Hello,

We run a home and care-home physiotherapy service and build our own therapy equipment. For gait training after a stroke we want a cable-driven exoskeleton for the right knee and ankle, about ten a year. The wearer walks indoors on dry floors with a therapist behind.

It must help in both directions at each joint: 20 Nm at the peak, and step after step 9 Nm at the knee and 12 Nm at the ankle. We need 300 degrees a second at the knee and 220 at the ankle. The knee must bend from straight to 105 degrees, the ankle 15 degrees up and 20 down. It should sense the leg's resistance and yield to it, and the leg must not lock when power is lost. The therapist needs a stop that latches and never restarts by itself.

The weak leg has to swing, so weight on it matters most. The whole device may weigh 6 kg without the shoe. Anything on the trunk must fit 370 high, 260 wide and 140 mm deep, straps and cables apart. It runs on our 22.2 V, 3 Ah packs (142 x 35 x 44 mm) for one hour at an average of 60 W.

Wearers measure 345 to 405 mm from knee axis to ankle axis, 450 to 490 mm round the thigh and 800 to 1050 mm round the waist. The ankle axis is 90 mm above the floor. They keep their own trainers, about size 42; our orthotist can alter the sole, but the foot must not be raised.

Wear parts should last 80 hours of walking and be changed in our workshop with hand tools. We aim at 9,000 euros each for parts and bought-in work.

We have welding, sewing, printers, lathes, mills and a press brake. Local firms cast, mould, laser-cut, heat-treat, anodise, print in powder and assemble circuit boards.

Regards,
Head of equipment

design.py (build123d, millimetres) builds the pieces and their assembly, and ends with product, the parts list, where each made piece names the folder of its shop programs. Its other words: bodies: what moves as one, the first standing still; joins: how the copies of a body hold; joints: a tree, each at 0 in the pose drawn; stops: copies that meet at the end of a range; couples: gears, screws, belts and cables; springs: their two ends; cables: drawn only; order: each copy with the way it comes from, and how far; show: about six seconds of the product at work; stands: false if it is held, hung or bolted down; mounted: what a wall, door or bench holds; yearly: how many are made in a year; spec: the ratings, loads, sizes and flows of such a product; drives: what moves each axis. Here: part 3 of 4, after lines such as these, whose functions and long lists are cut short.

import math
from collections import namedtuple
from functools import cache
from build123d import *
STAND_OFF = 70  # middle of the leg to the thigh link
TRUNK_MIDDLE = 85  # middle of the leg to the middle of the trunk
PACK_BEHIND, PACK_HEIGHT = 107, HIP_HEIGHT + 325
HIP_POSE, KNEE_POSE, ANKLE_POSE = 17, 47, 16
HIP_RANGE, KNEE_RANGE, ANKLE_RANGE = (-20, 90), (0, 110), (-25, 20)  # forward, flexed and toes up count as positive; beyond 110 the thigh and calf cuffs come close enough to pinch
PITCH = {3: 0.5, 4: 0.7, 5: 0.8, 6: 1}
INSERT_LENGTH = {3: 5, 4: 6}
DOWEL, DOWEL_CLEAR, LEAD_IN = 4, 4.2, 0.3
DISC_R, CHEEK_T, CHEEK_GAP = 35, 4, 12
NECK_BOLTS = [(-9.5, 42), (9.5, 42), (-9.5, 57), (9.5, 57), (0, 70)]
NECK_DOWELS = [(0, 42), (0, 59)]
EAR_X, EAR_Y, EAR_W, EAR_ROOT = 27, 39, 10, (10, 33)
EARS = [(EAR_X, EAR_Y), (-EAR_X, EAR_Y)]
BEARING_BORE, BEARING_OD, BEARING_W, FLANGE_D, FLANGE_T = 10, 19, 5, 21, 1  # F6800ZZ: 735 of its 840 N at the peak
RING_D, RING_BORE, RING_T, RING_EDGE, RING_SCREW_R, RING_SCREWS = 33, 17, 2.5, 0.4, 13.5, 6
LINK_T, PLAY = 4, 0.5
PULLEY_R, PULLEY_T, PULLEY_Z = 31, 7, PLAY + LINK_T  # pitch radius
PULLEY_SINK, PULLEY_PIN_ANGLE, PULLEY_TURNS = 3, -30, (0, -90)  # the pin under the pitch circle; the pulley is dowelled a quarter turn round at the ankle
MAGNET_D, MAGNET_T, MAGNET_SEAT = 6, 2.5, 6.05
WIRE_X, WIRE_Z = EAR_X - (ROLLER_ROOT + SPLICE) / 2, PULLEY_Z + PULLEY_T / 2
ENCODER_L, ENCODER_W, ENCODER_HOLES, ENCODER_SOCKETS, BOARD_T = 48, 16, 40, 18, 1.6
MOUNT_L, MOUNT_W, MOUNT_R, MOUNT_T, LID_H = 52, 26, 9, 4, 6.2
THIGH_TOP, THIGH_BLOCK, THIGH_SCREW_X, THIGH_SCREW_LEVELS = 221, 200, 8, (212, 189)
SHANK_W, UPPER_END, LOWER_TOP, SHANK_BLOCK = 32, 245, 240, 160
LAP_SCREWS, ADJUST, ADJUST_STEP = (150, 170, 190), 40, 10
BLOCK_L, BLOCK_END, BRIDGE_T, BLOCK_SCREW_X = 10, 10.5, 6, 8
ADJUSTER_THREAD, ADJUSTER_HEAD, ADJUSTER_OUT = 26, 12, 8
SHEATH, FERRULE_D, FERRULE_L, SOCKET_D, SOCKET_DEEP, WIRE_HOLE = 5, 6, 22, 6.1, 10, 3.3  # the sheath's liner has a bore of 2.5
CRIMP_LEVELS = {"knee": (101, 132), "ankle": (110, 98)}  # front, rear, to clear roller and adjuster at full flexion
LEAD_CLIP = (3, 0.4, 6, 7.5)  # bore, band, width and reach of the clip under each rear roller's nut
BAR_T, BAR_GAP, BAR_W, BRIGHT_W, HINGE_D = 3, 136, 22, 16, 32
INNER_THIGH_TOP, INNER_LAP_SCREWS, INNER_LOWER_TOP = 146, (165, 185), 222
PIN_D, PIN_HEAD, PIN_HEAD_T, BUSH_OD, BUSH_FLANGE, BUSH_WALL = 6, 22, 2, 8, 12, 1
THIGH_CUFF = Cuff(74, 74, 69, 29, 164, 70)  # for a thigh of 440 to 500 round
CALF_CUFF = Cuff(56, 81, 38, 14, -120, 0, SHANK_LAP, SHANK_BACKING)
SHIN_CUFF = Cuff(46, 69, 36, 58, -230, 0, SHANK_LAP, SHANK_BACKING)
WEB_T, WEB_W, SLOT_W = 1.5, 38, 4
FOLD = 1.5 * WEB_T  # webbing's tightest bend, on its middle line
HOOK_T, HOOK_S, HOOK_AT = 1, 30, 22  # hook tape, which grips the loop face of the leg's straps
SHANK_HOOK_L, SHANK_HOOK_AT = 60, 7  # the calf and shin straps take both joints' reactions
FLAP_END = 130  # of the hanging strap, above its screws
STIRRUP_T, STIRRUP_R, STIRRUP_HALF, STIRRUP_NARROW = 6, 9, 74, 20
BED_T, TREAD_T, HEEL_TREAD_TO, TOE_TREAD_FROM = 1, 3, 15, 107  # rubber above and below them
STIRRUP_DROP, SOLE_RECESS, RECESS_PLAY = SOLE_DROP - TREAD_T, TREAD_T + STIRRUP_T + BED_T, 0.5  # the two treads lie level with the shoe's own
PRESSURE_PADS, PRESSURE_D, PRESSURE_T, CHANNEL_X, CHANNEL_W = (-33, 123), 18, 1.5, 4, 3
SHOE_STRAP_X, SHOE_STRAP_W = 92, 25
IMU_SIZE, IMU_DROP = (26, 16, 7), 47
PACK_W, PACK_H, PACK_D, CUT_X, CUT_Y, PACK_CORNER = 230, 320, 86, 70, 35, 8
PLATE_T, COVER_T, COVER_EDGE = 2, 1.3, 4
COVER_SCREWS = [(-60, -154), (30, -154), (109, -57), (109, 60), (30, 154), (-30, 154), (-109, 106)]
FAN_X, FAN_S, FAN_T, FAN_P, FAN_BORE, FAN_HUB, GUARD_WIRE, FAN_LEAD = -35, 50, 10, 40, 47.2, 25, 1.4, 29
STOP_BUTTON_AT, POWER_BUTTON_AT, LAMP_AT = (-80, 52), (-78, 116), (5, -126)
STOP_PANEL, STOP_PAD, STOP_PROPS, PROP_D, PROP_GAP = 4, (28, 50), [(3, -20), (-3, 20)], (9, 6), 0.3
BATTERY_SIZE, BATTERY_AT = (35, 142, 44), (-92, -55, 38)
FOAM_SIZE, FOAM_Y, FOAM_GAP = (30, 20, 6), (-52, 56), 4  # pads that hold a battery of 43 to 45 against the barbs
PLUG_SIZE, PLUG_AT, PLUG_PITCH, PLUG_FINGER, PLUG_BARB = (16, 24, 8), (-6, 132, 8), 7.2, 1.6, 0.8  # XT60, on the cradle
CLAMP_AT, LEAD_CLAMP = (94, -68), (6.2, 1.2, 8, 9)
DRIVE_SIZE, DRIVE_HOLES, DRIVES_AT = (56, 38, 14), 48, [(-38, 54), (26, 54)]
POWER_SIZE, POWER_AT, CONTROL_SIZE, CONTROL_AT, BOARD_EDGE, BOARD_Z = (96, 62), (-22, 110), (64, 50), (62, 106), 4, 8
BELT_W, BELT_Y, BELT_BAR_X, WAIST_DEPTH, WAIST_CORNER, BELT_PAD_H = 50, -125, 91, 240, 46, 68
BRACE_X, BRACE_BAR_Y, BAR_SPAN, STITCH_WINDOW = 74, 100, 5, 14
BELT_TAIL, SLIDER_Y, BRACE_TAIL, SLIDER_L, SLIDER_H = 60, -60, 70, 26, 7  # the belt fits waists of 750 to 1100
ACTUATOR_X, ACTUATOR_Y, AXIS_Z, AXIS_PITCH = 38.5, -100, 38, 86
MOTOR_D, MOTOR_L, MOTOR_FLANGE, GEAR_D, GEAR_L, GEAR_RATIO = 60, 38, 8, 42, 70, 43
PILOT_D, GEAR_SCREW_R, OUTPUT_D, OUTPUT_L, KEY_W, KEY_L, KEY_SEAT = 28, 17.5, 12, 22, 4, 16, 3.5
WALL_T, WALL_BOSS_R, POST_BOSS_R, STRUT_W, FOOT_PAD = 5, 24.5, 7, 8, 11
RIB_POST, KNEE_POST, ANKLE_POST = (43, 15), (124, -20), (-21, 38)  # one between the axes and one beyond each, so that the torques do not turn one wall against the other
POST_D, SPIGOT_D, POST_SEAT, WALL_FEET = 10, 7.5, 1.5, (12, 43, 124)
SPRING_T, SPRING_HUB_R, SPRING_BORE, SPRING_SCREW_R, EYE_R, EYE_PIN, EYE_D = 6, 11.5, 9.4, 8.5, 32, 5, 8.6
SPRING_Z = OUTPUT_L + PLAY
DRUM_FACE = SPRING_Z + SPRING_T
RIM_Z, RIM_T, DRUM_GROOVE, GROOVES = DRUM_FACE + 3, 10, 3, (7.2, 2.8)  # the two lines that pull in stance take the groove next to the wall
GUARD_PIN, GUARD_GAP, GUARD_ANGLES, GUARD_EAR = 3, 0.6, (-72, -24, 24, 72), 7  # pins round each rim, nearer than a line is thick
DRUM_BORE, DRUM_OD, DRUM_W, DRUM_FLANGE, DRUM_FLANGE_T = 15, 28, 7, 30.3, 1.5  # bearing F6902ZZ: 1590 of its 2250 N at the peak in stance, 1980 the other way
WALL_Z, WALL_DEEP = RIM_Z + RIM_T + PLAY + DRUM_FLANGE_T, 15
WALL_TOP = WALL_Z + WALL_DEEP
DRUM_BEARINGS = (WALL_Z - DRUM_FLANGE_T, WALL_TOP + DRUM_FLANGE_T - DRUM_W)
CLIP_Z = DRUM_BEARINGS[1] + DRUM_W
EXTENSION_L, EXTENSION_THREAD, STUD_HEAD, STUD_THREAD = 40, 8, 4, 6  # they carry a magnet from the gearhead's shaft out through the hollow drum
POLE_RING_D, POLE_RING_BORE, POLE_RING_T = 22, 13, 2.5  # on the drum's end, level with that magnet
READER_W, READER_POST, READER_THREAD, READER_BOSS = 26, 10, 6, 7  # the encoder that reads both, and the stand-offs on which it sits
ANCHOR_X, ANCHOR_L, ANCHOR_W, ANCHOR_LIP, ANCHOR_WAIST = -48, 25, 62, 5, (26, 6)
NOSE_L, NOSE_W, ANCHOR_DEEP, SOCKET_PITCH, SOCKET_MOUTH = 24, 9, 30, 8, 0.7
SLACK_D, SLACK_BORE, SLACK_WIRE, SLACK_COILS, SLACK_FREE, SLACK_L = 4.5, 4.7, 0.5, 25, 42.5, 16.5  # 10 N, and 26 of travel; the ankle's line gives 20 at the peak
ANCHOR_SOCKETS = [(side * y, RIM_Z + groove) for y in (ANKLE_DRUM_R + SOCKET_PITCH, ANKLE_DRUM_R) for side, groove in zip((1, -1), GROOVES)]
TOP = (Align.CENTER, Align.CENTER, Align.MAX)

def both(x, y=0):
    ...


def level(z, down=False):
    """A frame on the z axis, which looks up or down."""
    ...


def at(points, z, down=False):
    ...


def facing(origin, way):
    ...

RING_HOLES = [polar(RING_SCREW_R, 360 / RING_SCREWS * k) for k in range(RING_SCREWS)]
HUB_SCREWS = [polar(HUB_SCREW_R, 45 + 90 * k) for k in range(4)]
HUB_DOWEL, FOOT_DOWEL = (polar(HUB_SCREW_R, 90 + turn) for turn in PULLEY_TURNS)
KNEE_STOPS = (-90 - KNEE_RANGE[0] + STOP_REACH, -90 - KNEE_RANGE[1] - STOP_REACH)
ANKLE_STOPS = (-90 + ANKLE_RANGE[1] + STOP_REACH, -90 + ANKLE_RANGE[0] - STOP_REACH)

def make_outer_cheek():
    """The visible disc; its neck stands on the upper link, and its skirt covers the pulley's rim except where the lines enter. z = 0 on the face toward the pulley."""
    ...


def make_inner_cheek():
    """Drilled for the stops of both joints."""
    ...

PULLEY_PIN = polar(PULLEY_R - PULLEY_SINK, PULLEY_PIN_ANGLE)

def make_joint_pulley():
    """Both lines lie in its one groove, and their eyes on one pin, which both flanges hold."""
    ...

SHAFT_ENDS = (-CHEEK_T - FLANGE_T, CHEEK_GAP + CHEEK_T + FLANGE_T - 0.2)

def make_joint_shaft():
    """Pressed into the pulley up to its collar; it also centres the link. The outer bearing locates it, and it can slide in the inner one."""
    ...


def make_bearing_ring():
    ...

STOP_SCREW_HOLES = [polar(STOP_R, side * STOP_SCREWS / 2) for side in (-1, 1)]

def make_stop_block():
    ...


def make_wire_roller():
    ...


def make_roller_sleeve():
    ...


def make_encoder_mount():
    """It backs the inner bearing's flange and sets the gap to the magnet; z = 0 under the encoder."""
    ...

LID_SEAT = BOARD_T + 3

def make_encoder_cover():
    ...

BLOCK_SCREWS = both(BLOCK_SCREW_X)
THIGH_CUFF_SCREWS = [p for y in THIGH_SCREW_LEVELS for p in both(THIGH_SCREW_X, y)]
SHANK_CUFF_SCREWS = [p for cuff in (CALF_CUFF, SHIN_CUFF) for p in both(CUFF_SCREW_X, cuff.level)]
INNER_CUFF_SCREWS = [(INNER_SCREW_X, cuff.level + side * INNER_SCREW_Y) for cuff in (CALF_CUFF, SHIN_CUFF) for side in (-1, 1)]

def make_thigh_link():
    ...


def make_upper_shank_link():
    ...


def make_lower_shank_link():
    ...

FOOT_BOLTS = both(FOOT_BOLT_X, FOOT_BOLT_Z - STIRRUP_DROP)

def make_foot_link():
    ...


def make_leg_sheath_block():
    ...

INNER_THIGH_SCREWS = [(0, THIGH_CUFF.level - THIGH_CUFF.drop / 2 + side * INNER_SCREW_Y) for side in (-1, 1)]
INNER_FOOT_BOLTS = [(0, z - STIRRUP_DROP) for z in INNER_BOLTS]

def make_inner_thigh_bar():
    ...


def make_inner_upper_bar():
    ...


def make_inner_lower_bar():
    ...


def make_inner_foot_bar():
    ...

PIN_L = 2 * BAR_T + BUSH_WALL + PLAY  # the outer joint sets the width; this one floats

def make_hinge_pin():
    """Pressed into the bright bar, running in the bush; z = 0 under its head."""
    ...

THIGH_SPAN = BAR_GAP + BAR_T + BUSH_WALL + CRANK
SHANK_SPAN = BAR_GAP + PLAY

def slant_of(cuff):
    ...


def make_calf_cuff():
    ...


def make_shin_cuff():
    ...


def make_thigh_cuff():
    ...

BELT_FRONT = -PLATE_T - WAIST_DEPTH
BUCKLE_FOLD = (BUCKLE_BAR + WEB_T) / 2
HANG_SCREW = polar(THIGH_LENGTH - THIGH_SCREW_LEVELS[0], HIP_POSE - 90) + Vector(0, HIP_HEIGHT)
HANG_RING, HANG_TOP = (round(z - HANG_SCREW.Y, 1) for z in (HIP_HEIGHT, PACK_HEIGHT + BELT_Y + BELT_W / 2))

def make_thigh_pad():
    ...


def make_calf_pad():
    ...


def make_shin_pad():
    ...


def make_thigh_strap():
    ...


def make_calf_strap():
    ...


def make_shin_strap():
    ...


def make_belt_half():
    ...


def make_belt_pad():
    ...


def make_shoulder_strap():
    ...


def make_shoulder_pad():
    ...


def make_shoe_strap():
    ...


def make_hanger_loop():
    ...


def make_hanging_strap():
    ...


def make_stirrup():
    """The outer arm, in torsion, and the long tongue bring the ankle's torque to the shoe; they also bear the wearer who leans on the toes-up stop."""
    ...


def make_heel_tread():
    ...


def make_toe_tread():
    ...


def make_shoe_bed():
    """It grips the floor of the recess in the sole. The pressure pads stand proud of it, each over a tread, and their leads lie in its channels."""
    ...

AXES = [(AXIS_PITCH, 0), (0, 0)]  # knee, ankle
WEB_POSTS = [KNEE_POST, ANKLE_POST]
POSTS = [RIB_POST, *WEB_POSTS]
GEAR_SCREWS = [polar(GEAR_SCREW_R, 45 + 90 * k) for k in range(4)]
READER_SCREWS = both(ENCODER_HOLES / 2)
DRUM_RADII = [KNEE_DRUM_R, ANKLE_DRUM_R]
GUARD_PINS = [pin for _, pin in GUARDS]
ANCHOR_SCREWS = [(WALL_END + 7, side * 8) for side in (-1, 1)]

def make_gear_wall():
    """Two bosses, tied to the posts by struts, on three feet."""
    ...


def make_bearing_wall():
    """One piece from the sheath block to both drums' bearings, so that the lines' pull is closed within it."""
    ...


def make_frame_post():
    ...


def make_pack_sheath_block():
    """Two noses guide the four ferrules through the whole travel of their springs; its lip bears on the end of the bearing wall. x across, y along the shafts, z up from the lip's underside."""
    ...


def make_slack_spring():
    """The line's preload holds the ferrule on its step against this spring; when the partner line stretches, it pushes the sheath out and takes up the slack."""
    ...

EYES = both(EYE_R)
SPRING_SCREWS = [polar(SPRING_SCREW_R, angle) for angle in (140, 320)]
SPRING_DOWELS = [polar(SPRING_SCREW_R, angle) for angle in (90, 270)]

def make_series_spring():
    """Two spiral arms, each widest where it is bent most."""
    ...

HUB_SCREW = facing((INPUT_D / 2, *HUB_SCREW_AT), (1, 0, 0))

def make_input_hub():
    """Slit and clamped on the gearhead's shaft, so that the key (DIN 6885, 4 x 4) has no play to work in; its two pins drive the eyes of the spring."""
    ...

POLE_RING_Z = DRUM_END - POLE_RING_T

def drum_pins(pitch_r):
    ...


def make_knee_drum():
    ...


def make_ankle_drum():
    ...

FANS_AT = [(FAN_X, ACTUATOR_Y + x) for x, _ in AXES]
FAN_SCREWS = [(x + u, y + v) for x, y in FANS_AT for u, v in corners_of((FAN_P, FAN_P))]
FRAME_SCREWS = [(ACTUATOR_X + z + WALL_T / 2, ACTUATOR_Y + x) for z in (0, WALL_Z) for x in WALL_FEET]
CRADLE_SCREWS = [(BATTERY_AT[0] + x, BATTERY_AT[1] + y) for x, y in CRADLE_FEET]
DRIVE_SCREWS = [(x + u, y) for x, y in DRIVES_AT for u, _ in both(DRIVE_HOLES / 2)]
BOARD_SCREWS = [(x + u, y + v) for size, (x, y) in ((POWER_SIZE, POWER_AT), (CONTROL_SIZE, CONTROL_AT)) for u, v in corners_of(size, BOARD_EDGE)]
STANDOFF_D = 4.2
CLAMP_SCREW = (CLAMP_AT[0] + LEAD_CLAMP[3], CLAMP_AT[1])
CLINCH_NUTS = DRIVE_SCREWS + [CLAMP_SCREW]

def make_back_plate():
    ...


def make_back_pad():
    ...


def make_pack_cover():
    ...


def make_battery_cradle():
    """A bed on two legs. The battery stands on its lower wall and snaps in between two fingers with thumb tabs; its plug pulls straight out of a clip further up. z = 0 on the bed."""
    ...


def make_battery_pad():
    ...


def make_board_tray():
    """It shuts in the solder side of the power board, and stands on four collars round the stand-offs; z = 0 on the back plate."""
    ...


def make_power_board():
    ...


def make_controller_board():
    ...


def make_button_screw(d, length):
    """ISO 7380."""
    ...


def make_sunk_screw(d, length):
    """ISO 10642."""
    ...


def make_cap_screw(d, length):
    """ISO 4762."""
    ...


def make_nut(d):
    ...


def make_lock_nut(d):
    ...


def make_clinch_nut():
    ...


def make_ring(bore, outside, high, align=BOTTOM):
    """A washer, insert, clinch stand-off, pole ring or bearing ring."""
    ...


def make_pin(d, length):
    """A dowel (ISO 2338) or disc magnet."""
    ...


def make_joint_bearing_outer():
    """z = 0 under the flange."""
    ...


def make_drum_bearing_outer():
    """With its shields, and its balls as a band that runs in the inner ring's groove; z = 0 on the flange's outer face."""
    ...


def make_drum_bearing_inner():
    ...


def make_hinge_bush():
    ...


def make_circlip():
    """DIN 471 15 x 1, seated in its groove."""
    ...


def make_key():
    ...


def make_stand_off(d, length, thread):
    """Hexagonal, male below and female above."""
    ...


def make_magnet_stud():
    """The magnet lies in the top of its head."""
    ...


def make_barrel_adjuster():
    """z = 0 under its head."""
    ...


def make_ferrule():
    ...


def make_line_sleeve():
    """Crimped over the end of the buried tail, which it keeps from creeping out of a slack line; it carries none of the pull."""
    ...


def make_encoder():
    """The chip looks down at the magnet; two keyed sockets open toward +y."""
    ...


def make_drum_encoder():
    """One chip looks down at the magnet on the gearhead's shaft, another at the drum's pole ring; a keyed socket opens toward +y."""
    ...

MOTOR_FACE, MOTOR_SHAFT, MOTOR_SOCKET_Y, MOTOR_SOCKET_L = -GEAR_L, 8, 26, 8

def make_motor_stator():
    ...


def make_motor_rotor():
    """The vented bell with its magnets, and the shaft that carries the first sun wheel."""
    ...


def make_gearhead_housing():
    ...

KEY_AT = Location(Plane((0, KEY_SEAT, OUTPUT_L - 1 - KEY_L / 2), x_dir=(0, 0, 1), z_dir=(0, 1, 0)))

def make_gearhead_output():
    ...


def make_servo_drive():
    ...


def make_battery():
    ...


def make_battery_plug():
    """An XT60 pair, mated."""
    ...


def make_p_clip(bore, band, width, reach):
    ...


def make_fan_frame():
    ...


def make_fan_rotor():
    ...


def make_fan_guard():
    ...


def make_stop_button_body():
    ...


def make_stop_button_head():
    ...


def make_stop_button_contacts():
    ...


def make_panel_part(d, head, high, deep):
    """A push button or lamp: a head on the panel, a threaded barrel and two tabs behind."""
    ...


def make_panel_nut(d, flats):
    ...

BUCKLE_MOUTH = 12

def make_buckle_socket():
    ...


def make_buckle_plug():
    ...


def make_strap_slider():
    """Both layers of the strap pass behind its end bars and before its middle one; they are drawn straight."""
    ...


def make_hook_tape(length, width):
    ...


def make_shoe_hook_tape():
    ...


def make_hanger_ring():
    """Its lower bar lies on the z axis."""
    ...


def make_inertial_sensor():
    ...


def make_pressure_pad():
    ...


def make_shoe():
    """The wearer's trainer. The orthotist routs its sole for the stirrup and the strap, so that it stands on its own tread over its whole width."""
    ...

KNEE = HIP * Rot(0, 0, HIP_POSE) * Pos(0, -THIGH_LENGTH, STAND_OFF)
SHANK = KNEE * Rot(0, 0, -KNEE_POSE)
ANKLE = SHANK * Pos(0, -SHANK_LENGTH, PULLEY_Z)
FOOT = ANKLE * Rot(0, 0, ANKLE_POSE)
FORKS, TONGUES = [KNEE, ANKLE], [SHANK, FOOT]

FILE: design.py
PULLEYS = [tongue * Rot(0, 0, turn) for tongue, turn in zip(TONGUES, PULLEY_TURNS)]
OUTSIDE = CHEEK_GAP + CHEEK_T
BEARING_TOP = OUTSIDE + FLANGE_T
STOPS = [fork * Rot(0, 0, a) for fork, angles in zip(FORKS, (KNEE_STOPS, ANKLE_STOPS)) for a in angles]
ENCODERS = [fork * Location(Plane((0, 0, -CHEEK_T - MOUNT_T), x_dir=(0, -1, 0), z_dir=(0, 0, -1))) for fork in FORKS]
BLOCKS = [KNEE * Pos(0, THIGH_BLOCK), ANKLE * Pos(0, SHANK_BLOCK)]
SHEATH_SEATS = [block * facing((x, BLOCK_L / 2, WIRE_Z), (0, 1, 0)) for block in BLOCKS for x, _ in both(WIRE_X)]
LEG_FERRULES = [p * level(ADJUSTER_OUT + ADJUSTER_HEAD - SOCKET_DEEP) for p in SHEATH_SEATS]
CRIMPS = [fork * facing((x, y, WIRE_Z), (0, 1, 0)) for fork, levels in zip(FORKS, CRIMP_LEVELS.values()) for (x, _), y in zip(both(WIRE_X), levels)]
CLIP_X = LEAD_CLIP[3] - EAR_X
UPRIGHT = Rot(-90, 0, 0)
CUFFS = [KNEE * Pos(0, THIGH_CUFF.level, -THIGH_SPAN / 2) * UPRIGHT] + [SHANK * Pos(0, cuff.level, PLAY - SHANK_SPAN / 2) * UPRIGHT for cuff in (CALF_CUFF, SHIN_CUFF)]
UPPER_BAR_Z = -BAR_GAP - BAR_T
LOWER_BAR_Z = UPPER_BAR_Z - BAR_T - PULLEY_Z
BRIGHT_Z = -BUSH_WALL - BAR_T
HINGES = [KNEE * level(UPPER_BAR_Z), FOOT * level(LOWER_BAR_Z)]
SOLE = FOOT * Pos(0, -STIRRUP_DROP, PLAY - STIRRUP_HALF) * UPRIGHT
IMU = FOOT * Pos(0, -IMU_DROP) * level(PLAY, down=True)

PACK = Location(Plane((-PACK_BEHIND, TRUNK_MIDDLE, PACK_HEIGHT), x_dir=(0, -1, 0), z_dir=(-1, 0, 0)))
FRAME = PACK * Location(Plane((ACTUATOR_X, ACTUATOR_Y, AXIS_Z), x_dir=(0, 1, 0), z_dir=(1, 0, 0)))
AXLES = [FRAME * Pos(*axis) for axis in AXES]
DRUM_TURNS = [90 + (pose - sum(span) / 2) * PULLEY_R / r for pose, span, r in zip((KNEE_POSE, ANKLE_POSE), (KNEE_RANGE, ANKLE_RANGE), DRUM_RADII)]
DRUMS = [axle * Rot(0, 0, turn) for axle, turn in zip(AXLES, DRUM_TURNS)]
READERS = [axle * level(WALL_TOP + READER_POST) for axle in AXLES]
PACK_FERRULES = [FRAME * facing((ANCHOR_X - NOSE_L + ANCHOR_DEEP, y, z), (-1, 0, 0)) for y, z in ANCHOR_SOCKETS]
FANS = [PACK * place for place in at(FANS_AT, PACK_D)]
STOP_BUTTON, POWER_BUTTON, LAMP = [PACK * place for place in at((STOP_BUTTON_AT, POWER_BUTTON_AT, LAMP_AT), PACK_D)]
DRIVES = [PACK * Pos(*point) for point in DRIVES_AT]
POWER, CONTROL = [PACK * place for place in at((POWER_AT, CONTROL_AT), BOARD_Z)]
BATTERY = PACK * Pos(*BATTERY_AT)
CRADLE = BATTERY * level(-FOAM_GAP)
BELTS = [PACK * Location(Plane((0, BELT_Y, 0), x_dir=(side, 0, 0), z_dir=(0, -side, 0))) for side in (1, -1)]
BRACES = [PACK * Location(Plane((x, 0, 0), x_dir=(0, 0, 1), z_dir=(-1, 0, 0))) for x, _ in both(BRACE_X)]
BUCKLE = PACK * Pos(BUCKLE_MOUTH, BELT_Y, BELT_FRONT - BUCKLE_FOLD)
SLIDERS = [PACK * Pos(x, SLIDER_Y, BELT_FRONT + WEB_T / 2 - 0.05) for x, _ in both(BRACE_X)]
HANGER = Location(Plane((HANG_SCREW.X, WEB_T / 2 - STAND_OFF, HANG_SCREW.Y), x_dir=(0, 0, 1), z_dir=(1, 0, 0)))
THIGH_HOOK, *SHANK_HOOKS = [place * Location(Plane((cuff.front + (WEB_T + HOOK_T) / 2, y, slant_of(cuff) * y), x_dir=(0, 1, slant_of(cuff)), z_dir=(1, 0, 0)))
                            for place, cuff, y in zip(CUFFS, (THIGH_CUFF, CALF_CUFF, SHIN_CUFF), (HOOK_AT, SHANK_HOOK_AT, SHANK_HOOK_AT))]
HOOKS = [THIGH_HOOK, HANGER * Pos(FLAP_END + HOOK_AT, (WEB_T + HOOK_T) / 2) * UPRIGHT]
SHOE_STRAP = SOLE * Location(Plane.YZ.offset(SHOE_STRAP_X))


def on(frames, points, z, down=False):
    """The places of a pattern in one frame, or in each of several."""
    return [frame * place for frame in (frames if isinstance(frames, list) else [frames]) for place in at(points, z, down)]


def insert(d):
    return make_ring(d, d + 1, INSERT_LENGTH[d], TOP)


AXIS = [(0, 0)]

if __name__ == "__main__":
    assembly = Compound(children=[
        PACK * make_back_plate(),  # Back plate-1
        PACK * level(-PLATE_T) * make_back_pad(),  # Back pad-1
        PACK * make_pack_cover(),  # Pack cover-1
        *[p * insert(3) for p in on(PACK, COVER_SCREWS, 0, True) + on(PACK, FAN_SCREWS, PACK_D) + on(PACK, CRADLE_SCREWS, 0, True)],  # Pack insert
        *[p * make_button_screw(3, 8) for p in on(PACK, COVER_SCREWS + CRADLE_SCREWS, -PLATE_T, True)],  # Plate screw
        *[p * make_button_screw(3, 8) for p in on(PACK, FRAME_SCREWS, -PLATE_T, True)],  # Frame screw
        *[p * make_fan_frame() for p in FANS],  # Fan frame
        *[p * make_fan_rotor() for p in FANS],  # Fan rotor
        *[p * make_fan_guard() for p in on(FANS, AXIS, FAN_T)],  # Fan guard
        *[p * make_button_screw(3, 16) for p in on(PACK, FAN_SCREWS, PACK_D + FAN_T + GUARD_WIRE)],  # Fan screw
        STOP_BUTTON * make_stop_button_body(),  # Emergency stop body-1
        STOP_BUTTON * make_stop_button_head(),  # Emergency stop head-1
        STOP_BUTTON * make_stop_button_contacts(),  # Emergency stop contacts-1
        STOP_BUTTON * level(-STOP_PANEL) * make_panel_nut(16, 19),  # Emergency stop nut-1
        POWER_BUTTON * make_panel_part(12, 14, 3, 18),  # Power button-1
        POWER_BUTTON * level(-COVER_T) * make_panel_nut(12, 14),  # Power button nut-1
        LAMP * make_panel_part(8, 10, 3, 16),  # Lamp-1
        LAMP * level(-COVER_T) * make_panel_nut(8, 10),  # Lamp nut-1
        CRADLE * make_battery_cradle(),  # Battery cradle-1
        *[CRADLE * Pos(0, y) * make_battery_pad() for y in FOAM_Y],  # Battery pad
        BATTERY * make_battery(),  # Battery-1
        CRADLE * Pos(*PLUG_AT) * make_battery_plug(),  # Battery plug-1
        PACK * Pos(*CLAMP_AT) * make_p_clip(*LEAD_CLAMP),  # Lead clamp-1
        PACK * Pos(*CLAMP_SCREW, 2 * LEAD_CLAMP[1]) * make_button_screw(3, 6),  # Clamp screw-1
        *[p * make_servo_drive() for p in DRIVES],  # Servo drive
        *[p * make_button_screw(3, 8) for p in on(PACK, DRIVE_SCREWS, 4)],  # Drive screw
        *[p * make_clinch_nut() for p in on(PACK, CLINCH_NUTS, -PLATE_T, True)],  # Clinch nut
        *[p * make_ring(3, STANDOFF_D, PLATE_T + BOARD_Z) for p in on(PACK, BOARD_SCREWS, -PLATE_T)],  # Board stand-off
        PACK * Pos(*POWER_AT) * make_board_tray(),  # Board tray-1
        POWER * make_power_board(),  # Power board-1
        CONTROL * make_controller_board(),  # Controller board-1
        *[p * make_button_screw(3, 6) for p in on(PACK, BOARD_SCREWS, BOARD_Z + BOARD_T)],  # Board screw

        FRAME * make_gear_wall(),  # Gear wall-1
        FRAME * level(WALL_Z) * make_bearing_wall(),  # Bearing wall-1
        *[p * make_frame_post() for p in on(FRAME, POSTS, WALL_T - POST_SEAT)],  # Frame post
        *[p * make_button_screw(4, 10) for p in on(FRAME, POSTS, 0, True) + on(FRAME, WEB_POSTS, WALL_Z + WALL_T)],  # Post screw
        FRAME * Pos(*RIB_POST, WALL_TOP) * make_button_screw(4, 20),  # Rib screw-1
        FRAME * Location(Plane((ANCHOR_X, 0, WALL_Z), x_dir=(0, 1, 0), z_dir=(1, 0, 0))) * make_pack_sheath_block(),  # Pack sheath block-1
        *[p * make_button_screw(4, 10) for p in on(FRAME, ANCHOR_SCREWS, WALL_Z + WALL_T)],  # Pack block screw
        *[p * make_motor_stator() for p in AXLES],  # Motor stator
        *[p * make_motor_rotor() for p in AXLES],  # Motor rotor
        *[p * make_gearhead_housing() for p in AXLES],  # Gearhead housing
        *[p * make_gearhead_output() for p in DRUMS],  # Gearhead output
        *[p * make_button_screw(4, 12) for p in on(AXLES, GEAR_SCREWS, WALL_T)],  # Gearhead screw
        *[p * KEY_AT * make_key() for p in DRUMS],  # Key
        *[p * make_input_hub() for p in on(DRUMS, AXIS, OUTPUT_L)],  # Input hub
        *[p * level(OUTPUT_L) * HUB_SCREW * make_cap_screw(5, 20) for p in DRUMS],  # Hub screw
        *[p * make_stand_off(4, EXTENSION_L, EXTENSION_THREAD) for p in on(DRUMS, AXIS, OUTPUT_L)],  # Shaft extension
        *[p * make_magnet_stud() for p in on(DRUMS, AXIS, OUTPUT_L + EXTENSION_L)],  # Magnet stud
        *[p * make_pin(EYE_PIN, 12) for p in on(DRUMS, EYES, DRUM_FACE - 12)],  # Drive pin
        *[p * make_series_spring() for p in on(DRUMS, AXIS, SPRING_Z)],  # Series spring
        *[p * make_sunk_screw(3, 10) for p in on(DRUMS, SPRING_SCREWS, SPRING_Z, True)],  # Spring screw
        *[p * make_pin(DOWEL, 10) for p in on(DRUMS, SPRING_DOWELS, SPRING_Z)],  # Drum dowel
        DRUMS[0] * make_knee_drum(),  # Knee drum-1
        DRUMS[1] * make_ankle_drum(),  # Ankle drum-1
        *[p * make_pin(DOWEL, RIM_T) for wheel, r in zip(DRUMS, DRUM_RADII) for p in on(wheel, drum_pins(r), RIM_Z)],  # Drum pin
        *[p * side * make_drum_bearing_outer() for p in AXLES for side in (level(DRUM_BEARINGS[0]), level(CLIP_Z, True))],  # Drum bearing outer ring
        *[p * level(z) * make_drum_bearing_inner() for p in DRUMS for z in DRUM_BEARINGS],  # Drum bearing inner ring
        *[p * make_circlip() for p in on(DRUMS, AXIS, CLIP_Z)],  # Shaft circlip
        *[p * make_ring(POLE_RING_BORE, POLE_RING_D, POLE_RING_T) for p in on(DRUMS, AXIS, POLE_RING_Z)],  # Pole ring
        *[p * make_stand_off(3, READER_POST, READER_THREAD) for p in on(AXLES, READER_SCREWS, WALL_TOP)],  # Encoder stand-off
        *[p * make_drum_encoder() for p in READERS],  # Drum encoder
        *[p * make_button_screw(3, 6) for p in on(READERS, READER_SCREWS, BOARD_T)],  # Drum encoder screw
        *[p * make_pin(GUARD_PIN, 16) for p in on(FRAME, GUARD_PINS, WALL_Z + WALL_T, True)],  # Guard pin
        *[p * make_pin(MAGNET_D, MAGNET_T) for p in on(TONGUES, AXIS, SHAFT_ENDS[0])],  # Encoder magnet
        *[p * level(-SLACK_L) * make_slack_spring() for p in PACK_FERRULES],  # Slack spring
        *[p * make_ferrule() for p in PACK_FERRULES + LEG_FERRULES],  # Ferrule
        *[p * make_belt_half() for p in BELTS],  # Belt half
        *[p * make_belt_pad() for p in BELTS],  # Belt pad
        BUCKLE * make_buckle_socket(),  # Buckle socket-1
        BUCKLE * make_buckle_plug(),  # Buckle plug-1
        *[p * make_shoulder_strap() for p in BRACES],  # Shoulder strap
        *[p * make_shoulder_pad() for p in BRACES],  # Shoulder pad
        *[p * make_strap_slider() for p in SLIDERS],  # Strap slider
        HANGER * make_hanger_loop(),  # Hanger loop-1
        HANGER * Pos(HANG_RING, FOLD) * make_hanger_ring(),  # Hanger ring-1
        HANGER * make_hanging_strap(),  # Hanging strap-1
        KNEE * make_thigh_link(),  # Thigh link-1
        SHANK * level(PLAY) * make_upper_shank_link(),  # Upper shank link-1
        ANKLE * make_lower_shank_link(),  # Lower shank link-1
        FOOT * level(PLAY) * make_foot_link(),  # Foot link-1
        *[p * make_button_screw(4, 8) for p in on(SHANK, [(0, -y) for y in LAP_SCREWS], PULLEY_Z + LINK_T)],  # Lap screw
        *[p * make_inner_cheek() for p in FORKS],  # Inner cheek
        *[p * make_outer_cheek() for p in on(FORKS, AXIS, CHEEK_GAP)],  # Outer cheek
        *[p * make_pin(DOWEL, 16) for p in on(FORKS, NECK_DOWELS, -CHEEK_T)],  # Neck dowel
        *[p * make_button_screw(4, 25) for p in on(FORKS, NECK_BOLTS, OUTSIDE)],  # Neck bolt
        *[p * make_nut(4) for p in on(FORKS, NECK_BOLTS, -CHEEK_T, True)],  # Neck nut
        *[p * make_joint_pulley() for p in on(PULLEYS, AXIS, PULLEY_Z)],  # Joint pulley
        *[p * make_pin(DOWEL, 8) for p in on(PULLEYS, [PULLEY_PIN], PULLEY_Z)],  # Pulley pin
        *[p * make_sunk_screw(4, 10) for p in on(TONGUES, HUB_SCREWS, PLAY, True)],  # Pulley screw
        *[p * make_pin(DOWEL, 10) for p in on(PULLEYS, [HUB_DOWEL], PLAY)],  # Pulley dowel
        *[p * make_joint_shaft() for p in TONGUES],  # Joint shaft
        *[p * side * make_joint_bearing_outer() for p in FORKS for side in (level(-CHEEK_T, True), level(OUTSIDE))],  # Joint bearing outer ring
        *[p * level(z) * make_ring(BEARING_BORE, 12.9, BEARING_W) for p in TONGUES for z in (SHAFT_ENDS[0], BEARING_TOP - BEARING_W)],  # Joint bearing inner ring
        *[p * make_bearing_ring() for p in on(FORKS, AXIS, OUTSIDE)],  # Bearing ring
        *[p * make_button_screw(3, 6) for p in on(FORKS, RING_HOLES, OUTSIDE + RING_T)],  # Ring screw
        *[p * make_ring(4.3, 12, 1) for p in on(TONGUES, AXIS, BEARING_TOP)],  # Centre washer
        *[p * make_button_screw(4, 8) for p in on(TONGUES, AXIS, BEARING_TOP + 1)],  # Centre screw
        *[p * make_stop_block() for p in STOPS],  # Stop block
        *[p * make_sunk_screw(3, 8) for p in on(STOPS, STOP_SCREW_HOLES, LINK_T)],  # Stop screw
        *[p * make_roller_sleeve() for p in on(FORKS, EARS, 0)],  # Roller sleeve
        *[p * make_wire_roller() for p in on(FORKS, EARS, PULLEY_Z + PLAY / 2)],  # Wire roller
        *[p * make_button_screw(3, 25) for p in on(FORKS, EARS, OUTSIDE)],  # Roller bolt
        *[p * make_p_clip(*LEAD_CLIP) for p in on(FORKS, [(CLIP_X, EAR_Y)], -CHEEK_T, True)],  # Lead clip
        *[p * level(2 * LEAD_CLIP[1] * (n % 2)) * make_lock_nut(3) for n, p in enumerate(on(FORKS, EARS, -CHEEK_T, True))],  # Roller nut
        *[p * make_encoder_mount() for p in ENCODERS],  # Encoder mount
        *[p * make_encoder() for p in ENCODERS],  # Joint encoder
        *[p * make_encoder_cover() for p in ENCODERS],  # Encoder cover
        *[p * make_button_screw(3, 12) for p in on(ENCODERS, both(ENCODER_HOLES / 2), LID_SEAT)],  # Encoder screw
        *[p * level(LINK_T) * Rot(90, 0, 0) * make_leg_sheath_block() for p in BLOCKS],  # Leg sheath block
        *[p * make_sunk_screw(4, 10) for p in on(BLOCKS, BLOCK_SCREWS, 0, True)],  # Leg block screw
        *[p * make_barrel_adjuster() for p in on(SHEATH_SEATS, AXIS, ADJUSTER_OUT)],  # Barrel adjuster
        *[p * make_nut(6) for p in SHEATH_SEATS],  # Adjuster nut
        *[p * make_line_sleeve() for p in CRIMPS],  # Line sleeve
        KNEE * level(UPPER_BAR_Z + BRIGHT_Z) * make_inner_thigh_bar(),  # Inner thigh bar-1
        SHANK * level(UPPER_BAR_Z) * make_inner_upper_bar(),  # Inner upper bar-1
        ANKLE * level(LOWER_BAR_Z) * make_inner_lower_bar(),  # Inner lower bar-1
        FOOT * level(LOWER_BAR_Z + BRIGHT_Z) * make_inner_foot_bar(),  # Inner foot bar-1
        *[p * make_button_screw(3, 6) for p in on(SHANK, [(0, -y) for y in INNER_LAP_SCREWS], UPPER_BAR_Z - BAR_T, True)],  # Inner lap screw
        *[p * make_hinge_bush() for p in on(HINGES, AXIS, 0, True)],  # Hinge bush
        *[p * make_hinge_pin() for p in on(HINGES, AXIS, BRIGHT_Z)],  # Hinge pin
        *[p * make_ring(4.3, 12, 1) for p in on(HINGES, AXIS, BRIGHT_Z + PIN_L)],  # Hinge washer
        *[p * make_button_screw(4, 8) for p in on(HINGES, AXIS, BRIGHT_Z + PIN_L + 1)],  # Hinge screw
        CUFFS[0] * make_thigh_cuff(),  # Thigh cuff-1
        CUFFS[0] * make_thigh_pad(),  # Thigh pad-1
        CUFFS[0] * make_thigh_strap(),  # Thigh strap-1
        CUFFS[1] * make_calf_cuff(),  # Calf cuff-1
        CUFFS[1] * make_calf_pad(),  # Calf pad-1
        CUFFS[1] * make_calf_strap(),  # Calf strap-1
        CUFFS[2] * make_shin_cuff(),  # Shin cuff-1
        CUFFS[2] * make_shin_pad(),  # Shin pad-1
        CUFFS[2] * make_shin_strap(),  # Shin strap-1
        *[p * make_hook_tape(HOOK_S, HOOK_S) for p in HOOKS],  # Hook tape
        *[p * make_hook_tape(SHANK_HOOK_L, WEB_W) for p in SHANK_HOOKS],  # Shank hook tape
        *[p * insert(4) for p in on(KNEE, THIGH_CUFF_SCREWS[:2], -WEB_T) + on(KNEE, THIGH_CUFF_SCREWS[2:], 0) + on(SHANK, SHANK_CUFF_SCREWS, PLAY)],  # Cuff insert
        *[p * make_sunk_screw(4, 10) for p in on(KNEE, THIGH_CUFF_SCREWS, LINK_T) + on(SHANK, SHANK_CUFF_SCREWS, PULLEY_Z)],  # Cuff screw
        *[p * insert(3) for p in on(KNEE, INNER_THIGH_SCREWS, -THIGH_SPAN, True) + on(SHANK, INNER_CUFF_SCREWS, -BAR_GAP, True)],  # Inner cuff insert
        *[p * make_button_screw(3, 8) for p in on(KNEE, INNER_THIGH_SCREWS, -THIGH_SPAN - BAR_T, True)],  # Inner thigh screw
        *[p * make_sunk_screw(3, 8) for p in on(SHANK, INNER_CUFF_SCREWS, UPPER_BAR_Z, True)],  # Inner cuff screw
        SOLE * make_stirrup(),  # Stirrup-1
        *[p * make_button_screw(5, 20) for p in on(FOOT, FOOT_BOLTS, PULLEY_Z)],  # Stirrup bolt
        *[p * make_lock_nut(5) for p in on(FOOT, FOOT_BOLTS, PLAY - STIRRUP_T, True)],  # Stirrup nut
        *[p * make_button_screw(4, 16) for p in on(FOOT, INNER_FOOT_BOLTS, LOWER_BAR_Z + BRIGHT_Z, True)],  # Inner foot bolt
        *[p * make_lock_nut(4) for p in on(FOOT, INNER_FOOT_BOLTS, LOWER_BAR_Z - BUSH_WALL + STIRRUP_T)],  # Inner foot nut
        SOLE * level(STIRRUP_T) * make_shoe_bed(),  # Shoe bed-1
        SOLE * level(-TREAD_T) * make_heel_tread(),  # Heel tread-1
        SOLE * level(-TREAD_T) * make_toe_tread(),  # Toe tread-1
        *[p * make_pressure_pad() for p in on(SOLE, [(x, 0) for x in PRESSURE_PADS], STIRRUP_T)],  # Pressure pad
        IMU * make_inertial_sensor(),  # Inertial sensor-1
        SHOE_STRAP * make_shoe_strap(),  # Shoe strap-1
        SHOE_STRAP * make_shoe_hook_tape(),  # Shoe hook tape-1
        SOLE * level(-TREAD_T) * make_shoe(),  # Shoe-1
    ])


# ---------------------------------------------------------------- product


def point(frame, x=0, y=0, z=0):
    return [round(v, 3) for v in (frame * Pos(x, y, z)).position]


def way(frame, x=0, y=0, z=1):
    return [round(v, 5) for v in ((frame * Pos(x, y, z)).position - frame.position).normalized()]


def span(name, first, last):
    return [f"{name}-{n}" for n in range(first, last + 1)]


def share(name, count, k):
    """The copies that belong to the knee (k = 0) or to the ankle (k = 1)."""
    return span(name, k * count + 1, (k + 1) * count)


def shares(k, counts):
    return [copy for name, count in counts.items() for copy in share(name, count, k)]


def made(name, material, finish, **more):
    return {name: {"folder": name.lower().replace(" ", "_"), "material": material, "finish": finish, **more}}


def bought(what, *names, **more):
    return {name: {"bought": what, **more} for name in names}


def thread(d, start, end, male=False, pitch=None):
    return {"male": male, "d": d, "pitch": pitch or PITCH[d], "from": list(start), "to": list(end)}


def stand_off_threads(d, length, long):
    return [thread(d, (0, 0, 0), (0, 0, -long), True), thread(d, (0, 0, length), (0, 0, length - long))]


HARD, SOFT, STAINLESS = "aluminium 7075-T6", "aluminium 6061-T6", "stainless steel 303"
BLACK, BRIGHT, STEEL = "black anodised", "aluminium", "stainless steel"
GEAR_MOTOR = "planetary gearbox 42 mm 43:1, 15 N m rated, 22.5 N m peak, on a flat brushless motor 60 mm, 24 V 150 W, 0.4 N m, with Hall sensors and encoder"
FAN, STOP = "axial fan 50 x 50 x 10, 12 V, 18 m3/h", "mushroom emergency stop button for a 16 mm hole, latching, one NC contact 1.5 A"
SWITCH, INDICATOR = "panel push button 12 mm, latching, raised, 2 A", "panel indicator lamp 8 mm, LED, 12 V DC, amber"
CLASP, JOINT_BEARING = "belt buckle for 50 mm webbing, side release, with a ladder lock at each end", "flanged ball bearing F6800ZZ 10 x 19 x 5"
DRUM_BEARING = "flanged ball bearing F6902ZZ 15 x 28 x 7"

PIECES = {}
for name in ("Thigh link", "Upper shank link", "Lower shank link", "Foot link", "Outer cheek", "Inner cheek", "Inner upper bar", "Inner lower bar", "Stop block"):
    PIECES |= made(name, HARD, BLACK)
for name in ("Inner thigh bar", "Inner foot bar", "Input hub", "Knee drum", "Ankle drum", "Bearing wall"):
    PIECES |= made(name, HARD, BRIGHT)
for name in ("Joint pulley", "Bearing ring", "Back plate"):
    PIECES |= made(name, SOFT, BLACK)
for name in ("Gear wall", "Frame post", "Pack sheath block"):
    PIECES |= made(name, SOFT, BRIGHT)
for name in ("Joint shaft", "Roller sleeve", "Hinge pin"):
    PIECES |= made(name, STAINLESS, "stainless steel")
for name in ("Encoder mount", "Encoder cover", "Thigh cuff", "Calf cuff", "Shin cuff"):
    PIECES |= made(name, "PA12", "black plastic")
for name in ("Thigh strap", "Calf strap", "Shin strap", "Shoe strap", "Hanging strap", "Hanger loop", "Belt half", "Shoulder strap"):
    PIECES |= made(name, "fabric", "black fabric")
for name in ("Thigh pad", "Calf pad", "Shin pad", "Belt pad", "Shoulder pad", "Back pad", "Battery pad"):
    PIECES |= made(name, "foam", "black foam")
for name in ("Shoe bed", "Heel tread", "Toe tread"):
    PIECES |= made(name, "rubber", "black rubber")
for name in ("Power board", "Controller board"):
    PIECES |= made(name, "FR4", "green plastic")
PIECES |= {
    **made("Leg sheath block", HARD, BRIGHT, threads=[thread(6, (x, WIRE_Z - LINK_T, BLOCK_L / 2), (x, WIRE_Z - LINK_T, -BLOCK_L / 2)) for x, _ in both(WIRE_X)]),
    **made("Pack cover", "PA12", "#3c3d40 plastic"),
    **made("Battery cradle", "PA12", "white plastic"),
    **made("Board tray", "PA12", "white plastic"),
    **made("Stirrup", "aluminium 5052-H32", BLACK),
    **made("Wire roller", "brass C360", "brass"),
    **made("Slack spring", "spring steel", "steel"),
    **made("Series spring", "alloy steel 42CrMo4", "blackened steel"),
    **bought(GEAR_MOTOR, "Motor stator", material="steel and copper", finish="copper", grams=205),
    **bought(GEAR_MOTOR, "Motor rotor", material="steel", finish="blackened steel", grams=145),
    **bought(GEAR_MOTOR, "Gearhead housing", material="steel", finish="steel", grams=360, threads=[thread(4, (p.X, p.Y, 0), (p.X, p.Y, -8)) for p in GEAR_SCREWS]),
    **bought(GEAR_MOTOR, "Gearhead output", material="steel", finish="steel", grams=100, threads=[thread(4, (0, 0, OUTPUT_L), (0, 0, OUTPUT_L - 9))]),
    **bought("brushless servo drive 24 V, 10 A, 20 A peak, CANopen", "Servo drive", material="aluminium", finish="#23508c paint", grams=36),
    **bought("absolute magnetic encoder module, 14 bit, 5 V, RS-485", "Joint encoder", material="FR4", finish="green plastic", grams=3),
    **bought("dual absolute magnetic encoder module, on axis and off axis, 14 bit, 5 V, RS-485", "Drum encoder", material="FR4", finish="green plastic", grams=4.5),
    **bought("magnetic pole ring 13 x 22 x 2.5, nonius track", "Pole ring", material="rubber-bonded ferrite on steel", finish="blackened steel", grams=3.4),
    **bought("hexagon stand-off M4 x 40, male and female, aluminium", "Shaft extension", material="aluminium", finish="aluminium", grams=4.5, threads=stand_off_threads(4, EXTENSION_L, EXTENSION_THREAD)),
    **bought("hexagon stand-off M3 x 10, male and female, aluminium", "Encoder stand-off", material="aluminium", finish="aluminium", grams=0.7, threads=stand_off_threads(3, READER_POST, READER_THREAD)),
    **bought("encoder magnet 6 mm, diametric, on an M4 stud", "Magnet stud", material="stainless steel", finish="stainless steel", grams=2.2, threads=[thread(4, (0, 0, 0), (0, 0, -STUD_THREAD), True)]),
    **bought("inertial sensor, 6 axes, 5 V, RS-485, two analogue inputs", "Inertial sensor", material="ABS", finish="black plastic", grams=6),
    **bought("film force sensor 18 mm with its puck, self-adhesive", "Pressure pad", material="PET", finish="grey plastic", grams=0.5),
    **bought("lithium polymer battery 6S, 22.2 V 3 Ah, 25 C, with 40 A protection board and thermistor", "Battery", material="lithium polymer", finish="#1f7fd6 plastic", grams=430),
    **bought("XT60 plug and socket, 60 A", "Battery plug", material="PA6", finish="#e8a020 plastic", grams=7),
    **bought("P-clip 6 mm, nylon", "Lead clamp", material="PA6", finish="black plastic", grams=0.5),
    **bought("P-clip 3 mm, stainless", "Lead clip", material="stainless steel", finish="stainless steel", grams=0.5),
    **bought(FAN, "Fan frame", material="pbt, glass-filled", finish="black plastic", grams=13.9),
    **bought(FAN, "Fan rotor", material="pbt, glass-filled", finish="dark grey plastic", grams=9.6),
    **bought("wire finger guard 50 mm", "Fan guard", material="steel", finish="chrome", grams=6),
    **bought(STOP, "Emergency stop body", material="pa6", finish="black plastic", grams=5, threads=[thread(16, (0, 0, -9.5), (0, 0, -0.5), True, 1)]),
    **bought(STOP, "Emergency stop head", material="pa6", finish="red plastic", grams=6),
    **bought(STOP, "Emergency stop contacts", material="pa6", finish="grey plastic", grams=4),
    **bought(STOP, "Emergency stop nut", material="pa6", finish="grey plastic", grams=1.5, threads=[thread(16, (0, 0, -3), (0, 0, 0), False, 1)]),
    **bought(SWITCH, "Power button", material="aluminium", finish="red paint", grams=5, threads=[thread(12, (0, 0, 0), (0, 0, -12), True, 0.75)]),
    **bought(SWITCH, "Power button nut", material="brass", finish="nickel", grams=1.1, threads=[thread(12, (0, 0, 0), (0, 0, -3), False, 0.75)]),
    **bought(INDICATOR, "Lamp", material="PC", finish="#d9782d plastic", grams=2, threads=[thread(8, (0, 0, 0), (0, 0, -10), True, 0.75)]),
    **bought(INDICATOR, "Lamp nut", material="brass", finish="nickel", grams=0.8, threads=[thread(8, (0, 0, 0), (0, 0, -3), False, 0.75)]),
    **bought(CLASP, "Buckle socket", material="pom", finish="black plastic", grams=14),
    **bought(CLASP, "Buckle plug", material="pom", finish="black plastic", grams=12.5),
    **bought("three-bar slider for 50 mm webbing", "Strap slider", material="pom", finish="black plastic", grams=3.7),
    **bought("hook tape, sew-on, 30 x 30", "Hook tape", material="fabric", finish="black fabric", grams=0.3),
    **bought("hook tape, sew-on, 38 x 60", "Shank hook tape", material="fabric", finish="black fabric", grams=0.8),
    **bought("hook tape, sew-on, 25 x 70", "Shoe hook tape", material="fabric", finish="black fabric", grams=0.6),
    **bought("welded rectangular ring for 38 mm webbing, wire 3 mm", "Hanger ring", material="steel", finish="blackened steel", grams=6.5),
    **bought("the wearer's training shoe, size 42, its sole routed for the stirrup", "Shoe", material="fabric", finish="#b9c4d6 fabric", grams=330, prop=True),
    **bought(JOINT_BEARING, "Joint bearing outer ring", material="bearing steel", finish="steel", grams=4.1),
    **bought(JOINT_BEARING, "Joint bearing inner ring", material="bearing steel", finish="steel", grams=2),
    **bought(DRUM_BEARING, "Drum bearing outer ring", material="bearing steel", finish="steel", grams=14.3),
    **bought(DRUM_BEARING, "Drum bearing inner ring", material="bearing steel", finish="steel", grams=5.6),
    **bought("flanged composite bush 6 x 8 x 4, flange 12", "Hinge bush", material="mild steel strip with sintered bronze and PTFE lining", finish="tin-plated steel", grams=1.1),
    **bought("shaft circlip DIN 471 15 x 1, groove 14.3 x 1.1", "Shaft circlip", material="spring steel", finish="blackened steel", grams=0.7),
    **bought("parallel key DIN6885 A 4 x 4 x 16, steel C45", "Key", material="steel C45", finish="bright steel", grams=1.9),
    **bought("Bowden barrel adjuster M6 x 26", "Barrel adjuster", material="steel", finish="nickel", grams=7, threads=[thread(6, (0, 0, 0), (0, 0, -ADJUSTER_THREAD), True)]),
    **bought("ferrule for 5 mm Bowden sheath", "Ferrule", material="brass", finish="nickel", grams=1.7),
    **bought("round crimp sleeve 7 x 26, aluminium", "Line sleeve", material="aluminium", finish="aluminium", grams=2.3),
    **bought("large or penny washer ISO7093 M4, 12 x 1, zinc steel", "Hinge washer", "Centre washer", material="steel", finish="zinc steel", grams=0.8),
    **bought("MAGNET 6x2.5", "Encoder magnet"),
    **bought("STANDOFF M3x10", "Board stand-off"),
    **bought("INSERT M3x5", "Pack insert", "Inner cuff insert"),
    **bought("INSERT M4x6", "Cuff insert"),
    **bought("ISO2338 4x10", "Drum dowel", "Pulley dowel", "Drum pin"),
    **bought("ISO2338 4x8", "Pulley pin"),
    **bought("ISO2338 4x16", "Neck dowel"),
    **bought("ISO2338 5x12", "Drive pin"),
    **bought("ISO2338 3x16", "Guard pin"),
    **bought("ISO4762 M5x20", "Hub screw"),
    **bought("CLINCH M3", "Clinch nut"),
    **bought("ISO10511 M3", "Roller nut"),
    **bought("ISO10511 M4", "Inner foot nut"),
    **bought("ISO7040 M5", "Stirrup nut"),
    **bought("ISO4032 M4", "Neck nut"),
    **bought("ISO4035 M6", "Adjuster nut"),
    # Every screw that ends in a tapped hole, clinch nut or plain nut is set with medium thread lock, the lap screws afresh after each change of length; those in the nylon pieces' inserts go in dry.
    **bought("ISO7380 M3x6", "Clamp screw", "Board screw", "Drum encoder screw", "Ring screw", "Inner lap screw", finish=STEEL),
    **bought("ISO7380 M3x8", "Plate screw", "Frame screw", "Drive screw", "Inner thigh screw"),
    **bought("ISO7380 M3x12", "Encoder screw"),
    **bought("ISO7380 M3x16", "Fan screw", finish=STEEL),
    **bought("ISO7380 M3x25", "Roller bolt"),
    **bought("ISO7380 M4x8", "Centre screw", "Hinge screw", "Lap screw", finish=STEEL),
    **bought("ISO7380 M4x10", "Post screw", "Pack block screw"),
    **bought("ISO7380 M4x12", "Gearhead screw"),
    **bought("ISO7380 M4x16", "Inner foot bolt"),
    **bought("ISO7380 M4x20", "Rib screw"),
    **bought("ISO7380 M4x25", "Neck bolt", finish=STEEL),
    **bought("ISO7380 M5x20", "Stirrup bolt", finish=STEEL),
    **bought("ISO10642 M3x8", "Stop screw"),
    **bought("ISO10642 M3x8", "Inner cuff screw", finish=STEEL),
    **bought("ISO10642 M3x10", "Spring screw"),
    **bought("ISO10642 M4x10", "Pulley screw", "Cuff screw", "Leg block screw"),
}

NAMES = ["knee", "ankle"]
UPPER_BODIES, LOWER_BODIES = ["thigh", "shank"], ["shank", "foot"]
UPPER_LINKS, LOWER_LINKS = ["Thigh link-1", "Lower shank link-1"], ["Upper shank link-1", "Foot link-1"]
DRUM_COPIES = ["Knee drum-1", "Ankle drum-1"]
FORK_PARTS = {"Inner cheek": 1, "Outer cheek": 1, "Neck dowel": 2, "Neck bolt": 5, "Neck nut": 5, "Joint bearing outer ring": 2, "Bearing ring": 1, "Ring screw": RING_SCREWS, "Stop block": 2, "Stop screw": 4, "Roller sleeve": 2,
              "Roller bolt": 2, "Lead clip": 1, "Roller nut": 2, "Encoder mount": 1, "Joint encoder": 1, "Encoder cover": 1, "Encoder screw": 2, "Leg sheath block": 1, "Leg block screw": 2, "Barrel adjuster": 2, "Adjuster nut": 2}
TONGUE_PARTS = {"Joint pulley": 1, "Pulley screw": 4, "Pulley dowel": 1, "Joint shaft": 1, "Joint bearing inner ring": 2, "Centre washer": 1, "Centre screw": 1, "Encoder magnet": 1, "Pulley pin": 1}
DRUM_PARTS = {"Gearhead output": 1, "Key": 1, "Input hub": 1, "Hub screw": 1, "Shaft extension": 1, "Magnet stud": 1, "Drive pin": 2, "Series spring": 1, "Spring screw": 2, "Drum dowel": 2, "Drum bearing inner ring": 2, "Shaft circlip": 1,
              "Pole ring": 1, "Drum pin": 2}
HINGE_PARTS = {"Hinge pin": 1, "Hinge washer": 1, "Hinge screw": 1}
CLINCHED = span("Board stand-off", 1, 8) + span("Clinch nut", 1, 5)
CUFF_NAMES, CUFF_FIXINGS = ["Thigh", "Calf", "Shin"], [(1, 4), (5, 6), (7, 8)]
CUFF_TAPES = ["Hook tape-1", *span("Shank hook tape", 1, 2)]
SOLE_RUBBER = ["Shoe bed-1", "Heel tread-1", "Toe tread-1"]


def fork(k):
    return [UPPER_LINKS[k], *shares(k, FORK_PARTS), *share("Ferrule", 2, k + 2), *share("Line sleeve", 2, k)]


def tongue(k):
    return [LOWER_LINKS[k], *shares(k, TONGUE_PARTS)]


def cuff_parts(k):
    return [f"{CUFF_NAMES[k]} {part}-1" for part in ("cuff", "pad", "strap")] + span("Cuff insert", *CUFF_FIXINGS[k]) + span("Cuff screw", *CUFF_FIXINGS[k]) + share("Inner cuff insert", 2, k) + [CUFF_TAPES[k]]


ROLLERS = [f"{name} {side} roller" for name in NAMES for side in ("front", "rear")]
BODIES = {
    "trunk": ["Back plate-1"],
    "thigh": [*fork(0), *cuff_parts(0), *shares(0, HINGE_PARTS), "Inner thigh bar-1", *span("Inner thigh screw", 1, 2)],
    "shank": [*tongue(0), *fork(1), *cuff_parts(1), *cuff_parts(2), *span("Lap screw", 1, 3), "Inner upper bar-1", "Inner lower bar-1", *span("Inner lap screw", 1, 2), *span("Inner cuff screw", 1, 4), *span("Hinge bush", 1, 2)],
    "foot": [*tongue(1), *shares(1, HINGE_PARTS), "Inner foot bar-1", "Stirrup-1", *SOLE_RUBBER, "Shoe strap-1", "Shoe hook tape-1", "Shoe-1", "Inertial sensor-1",
             *shares(0, {"Stirrup bolt": 2, "Stirrup nut": 2, "Inner foot bolt": 2, "Inner foot nut": 2, "Pressure pad": 2})],
    **{f"{name} drum": [DRUM_COPIES[k], *shares(k, DRUM_PARTS)] for k, name in enumerate(NAMES)},
    **{f"{name} rotor": share("Motor rotor", 1, k) for k, name in enumerate(NAMES)},
    **{name: share("Wire roller", 1, k) for k, name in enumerate(ROLLERS)},
}


def joined(copies, to, how):
    return [[copy, to, how] for copy in copies]


# Webbing is folded round a bar or ring. Fixed ends are stitched; those set to the wearer are pinched in a ladder lock (belt), or hold in a slider (shoulder straps) or by hook tape (hanging strap, cuffs, shoe)
# The hanging strap's "clamp" is the two upper cuff screws, which pass through it and squeeze it between link and cuff
JOINS = [
    *joined(span("Pack insert", 1, 15), "Pack cover-1", "press"), *joined(span("Pack insert", 16, 19), "Battery cradle-1", "press"), *joined(CLINCHED, "Back plate-1", "press"),
    *joined(["Battery-1", "Battery plug-1"], "Battery cradle-1", "snap"), *joined(["Back pad-1", "Board tray-1"], "Back plate-1", "glue"), *joined(span("Shoulder strap", 1, 2), "Back plate-1", "tie"),
    ["Hanger loop-1", "Belt half-1", "sew"], ["Hanger loop-1", "Hanger ring-1", "tie"],
    ["Hanging strap-1", "Hanger ring-1", "tie"], ["Hanging strap-1", "Thigh link-1", "clamp"],
    *joined(["Shoe strap-1", *SOLE_RUBBER, *span("Pressure pad", 1, 2)], "Stirrup-1", "glue"), ["Inertial sensor-1", "Foot link-1", "glue"], *joined(span("Battery pad", 1, 2), "Battery cradle-1", "glue"),
    ["Hook tape-2", "Hanging strap-1", "sew"], ["Shoe hook tape-1", "Shoe strap-1", "sew"], *joined(span("Guard pin", 1, len(GUARD_PINS)), "Bearing wall-1", "press"),
]
for k, name in enumerate(CUFF_NAMES):
    JOINS += joined(span("Cuff insert", *CUFF_FIXINGS[k]) + share("Inner cuff insert", 2, k), f"{name} cuff-1", "press")
    JOINS += [[f"{name} pad-1", f"{name} cuff-1", "glue"], [f"{name} strap-1", f"{name} cuff-1", "sew"], [CUFF_TAPES[k], f"{name} strap-1", "sew"]]

for k, n in enumerate((1, 2)):
    JOINS += [
        [f"Belt pad-{n}", f"Belt half-{n}", "sew"], [f"Shoulder pad-{n}", f"Shoulder strap-{n}", "sew"], [f"Shoulder strap-{n}", f"Belt half-{n}", "tie"], [f"Shoulder strap-{n}", f"Strap slider-{n}", "tie"],
        *joined(share("Drive pin", 2, k), f"Input hub-{n}", "press"), *joined(shares(k, {"Drum dowel": 2, "Drum pin": 2, "Drum bearing inner ring": 2}), DRUM_COPIES[k], "press"),
        *joined(share("Drum bearing outer ring", 2, k), "Bearing wall-1", "press"), [f"Pole ring-{n}", DRUM_COPIES[k], "glue"],
        [f"Shaft circlip-{n}", DRUM_COPIES[k], "snap"], [f"Input hub-{n}", f"Gearhead output-{n}", "clamp"],
        *joined(share("Neck dowel", 2, k), f"Inner cheek-{n}", "press"), *joined(shares(k, {"Pulley dowel": 1, "Pulley pin": 1, "Joint shaft": 1}), f"Joint pulley-{n}", "press"),
        [f"Joint bearing outer ring-{2 * n - 1}", f"Inner cheek-{n}", "press"], [f"Joint bearing outer ring-{2 * n}", f"Outer cheek-{n}", "press"],
        *joined(share("Joint bearing inner ring", 2, k), f"Joint shaft-{n}", "press"), [f"Encoder magnet-{n}", f"Joint shaft-{n}", "glue"],
        [f"Hinge bush-{n}", ("Inner upper bar-1", "Inner lower bar-1")[k], "press"], [f"Hinge pin-{n}", ("Inner thigh bar-1", "Inner foot bar-1")[k], "press"],
    ]

OUT, IN, REAR, FORE, UP, DOWN = [0, -1, 0], [0, 1, 0], [-1, 0, 0], [1, 0, 0], [0, 0, 1], [0, 0, -1]


def hinge(name, base, frame, axis, **more):
    return {"name": name, "type": "hinge", "on": base, "moves": more.pop("moves", name), "at": point(frame), "axis": axis, **more}


def about(limits, pose):
    return [limit - pose for limit in limits]


JOINTS = [
    hinge("hip", "trunk", HANGER * Pos(HANG_RING - 5), OUT, moves="thigh", range=about(HIP_RANGE, HIP_POSE), flexes="Hanging strap-1", holds_by="load"),
    hinge("knee", "thigh", KNEE, IN, moves="shank", range=about(KNEE_RANGE, KNEE_POSE)),
    hinge("ankle", "shank", ANKLE, OUT, moves="foot", range=about(ANKLE_RANGE, ANKLE_POSE)),
    *[hinge(f"{name} {part}", "trunk", axle * level(z), OUT) for name, axle in zip(NAMES, AXLES) for part, z in (("drum", CLIP_Z - DRUM_W), ("rotor", MOTOR_FACE))],
    *[hinge(name, UPPER_BODIES[k // 2], place, OUT) for k, (name, place) in enumerate(zip(ROLLERS, on(FORKS, EARS, WIRE_Z)))],
]
COUPLES = [
    *[{"follows": f"{name} drum", "drive": name, "ratio": round(PULLEY_R / DRUM_RADII[k], 3), "cable": True} for k, name in enumerate(NAMES)],
    *[{"follows": f"{name} rotor", "drive": f"{name} drum", "ratio": GEAR_RATIO, "between": [f"Motor rotor-{k + 1}", f"Gearhead output-{k + 1}"], "unit": True} for k, name in enumerate(NAMES)],
]


def put(copies, source=None, travel=40):
    return {"put": copies if isinstance(copies, list) else [copies], **({"from": source, "travel": travel} if source else {})}


def laced(*copies):
    return [{"put": [copy], "in_place": "threaded"} for copy in copies]


def group(name, *steps):
    return {"group": name, "steps": list(steps)}


def bearing(kind, n):
    return [f"{kind} bearing outer ring-{n}", f"{kind} bearing inner ring-{n}"]


def motor_steps(k):
    n = k + 1
    return [group(f"hub {n}", put(f"Input hub-{n}"), put(share("Drive pin", 2, k), OUT)),
            put(shares(k, {"Motor stator": 1, "Motor rotor": 1, "Gearhead housing": 1, "Gearhead output": 1}), IN), put(share("Gearhead screw", 4, k), OUT),
            put(f"Key-{n}", way(DRUMS[k], 0, 1, 0), 6), put(f"@hub {n}", OUT), put(f"Hub screw-{n}", way(DRUMS[k], 1, 0, 0), 22), put(f"Shaft extension-{n}", OUT), put(f"Magnet stud-{n}", OUT)]


def drum_steps(k):
    """The drum goes into its first bearing while a tube, through the empty second seat, backs the inner ring. The second bearing is pushed by both rings at once,
    with the wall in its nest and the anvil under the drum's bare face, and the spring follows: no press force passes through balls or spring."""
    n = k + 1
    return [group(f"drum {n}", put(DRUM_COPIES[k]), put(share("Drum pin", 2, k), OUT), put(share("Drum dowel", 2, k), IN)),
            put(bearing("Drum", 2 * n - 1), IN), put(f"@drum {n}", IN, 45), put(bearing("Drum", 2 * n), OUT), put(f"Shaft circlip-{n}", OUT),
            put(f"Series spring-{n}", IN), put(share("Spring screw", 2, k), IN), put(f"Pole ring-{n}", OUT)]
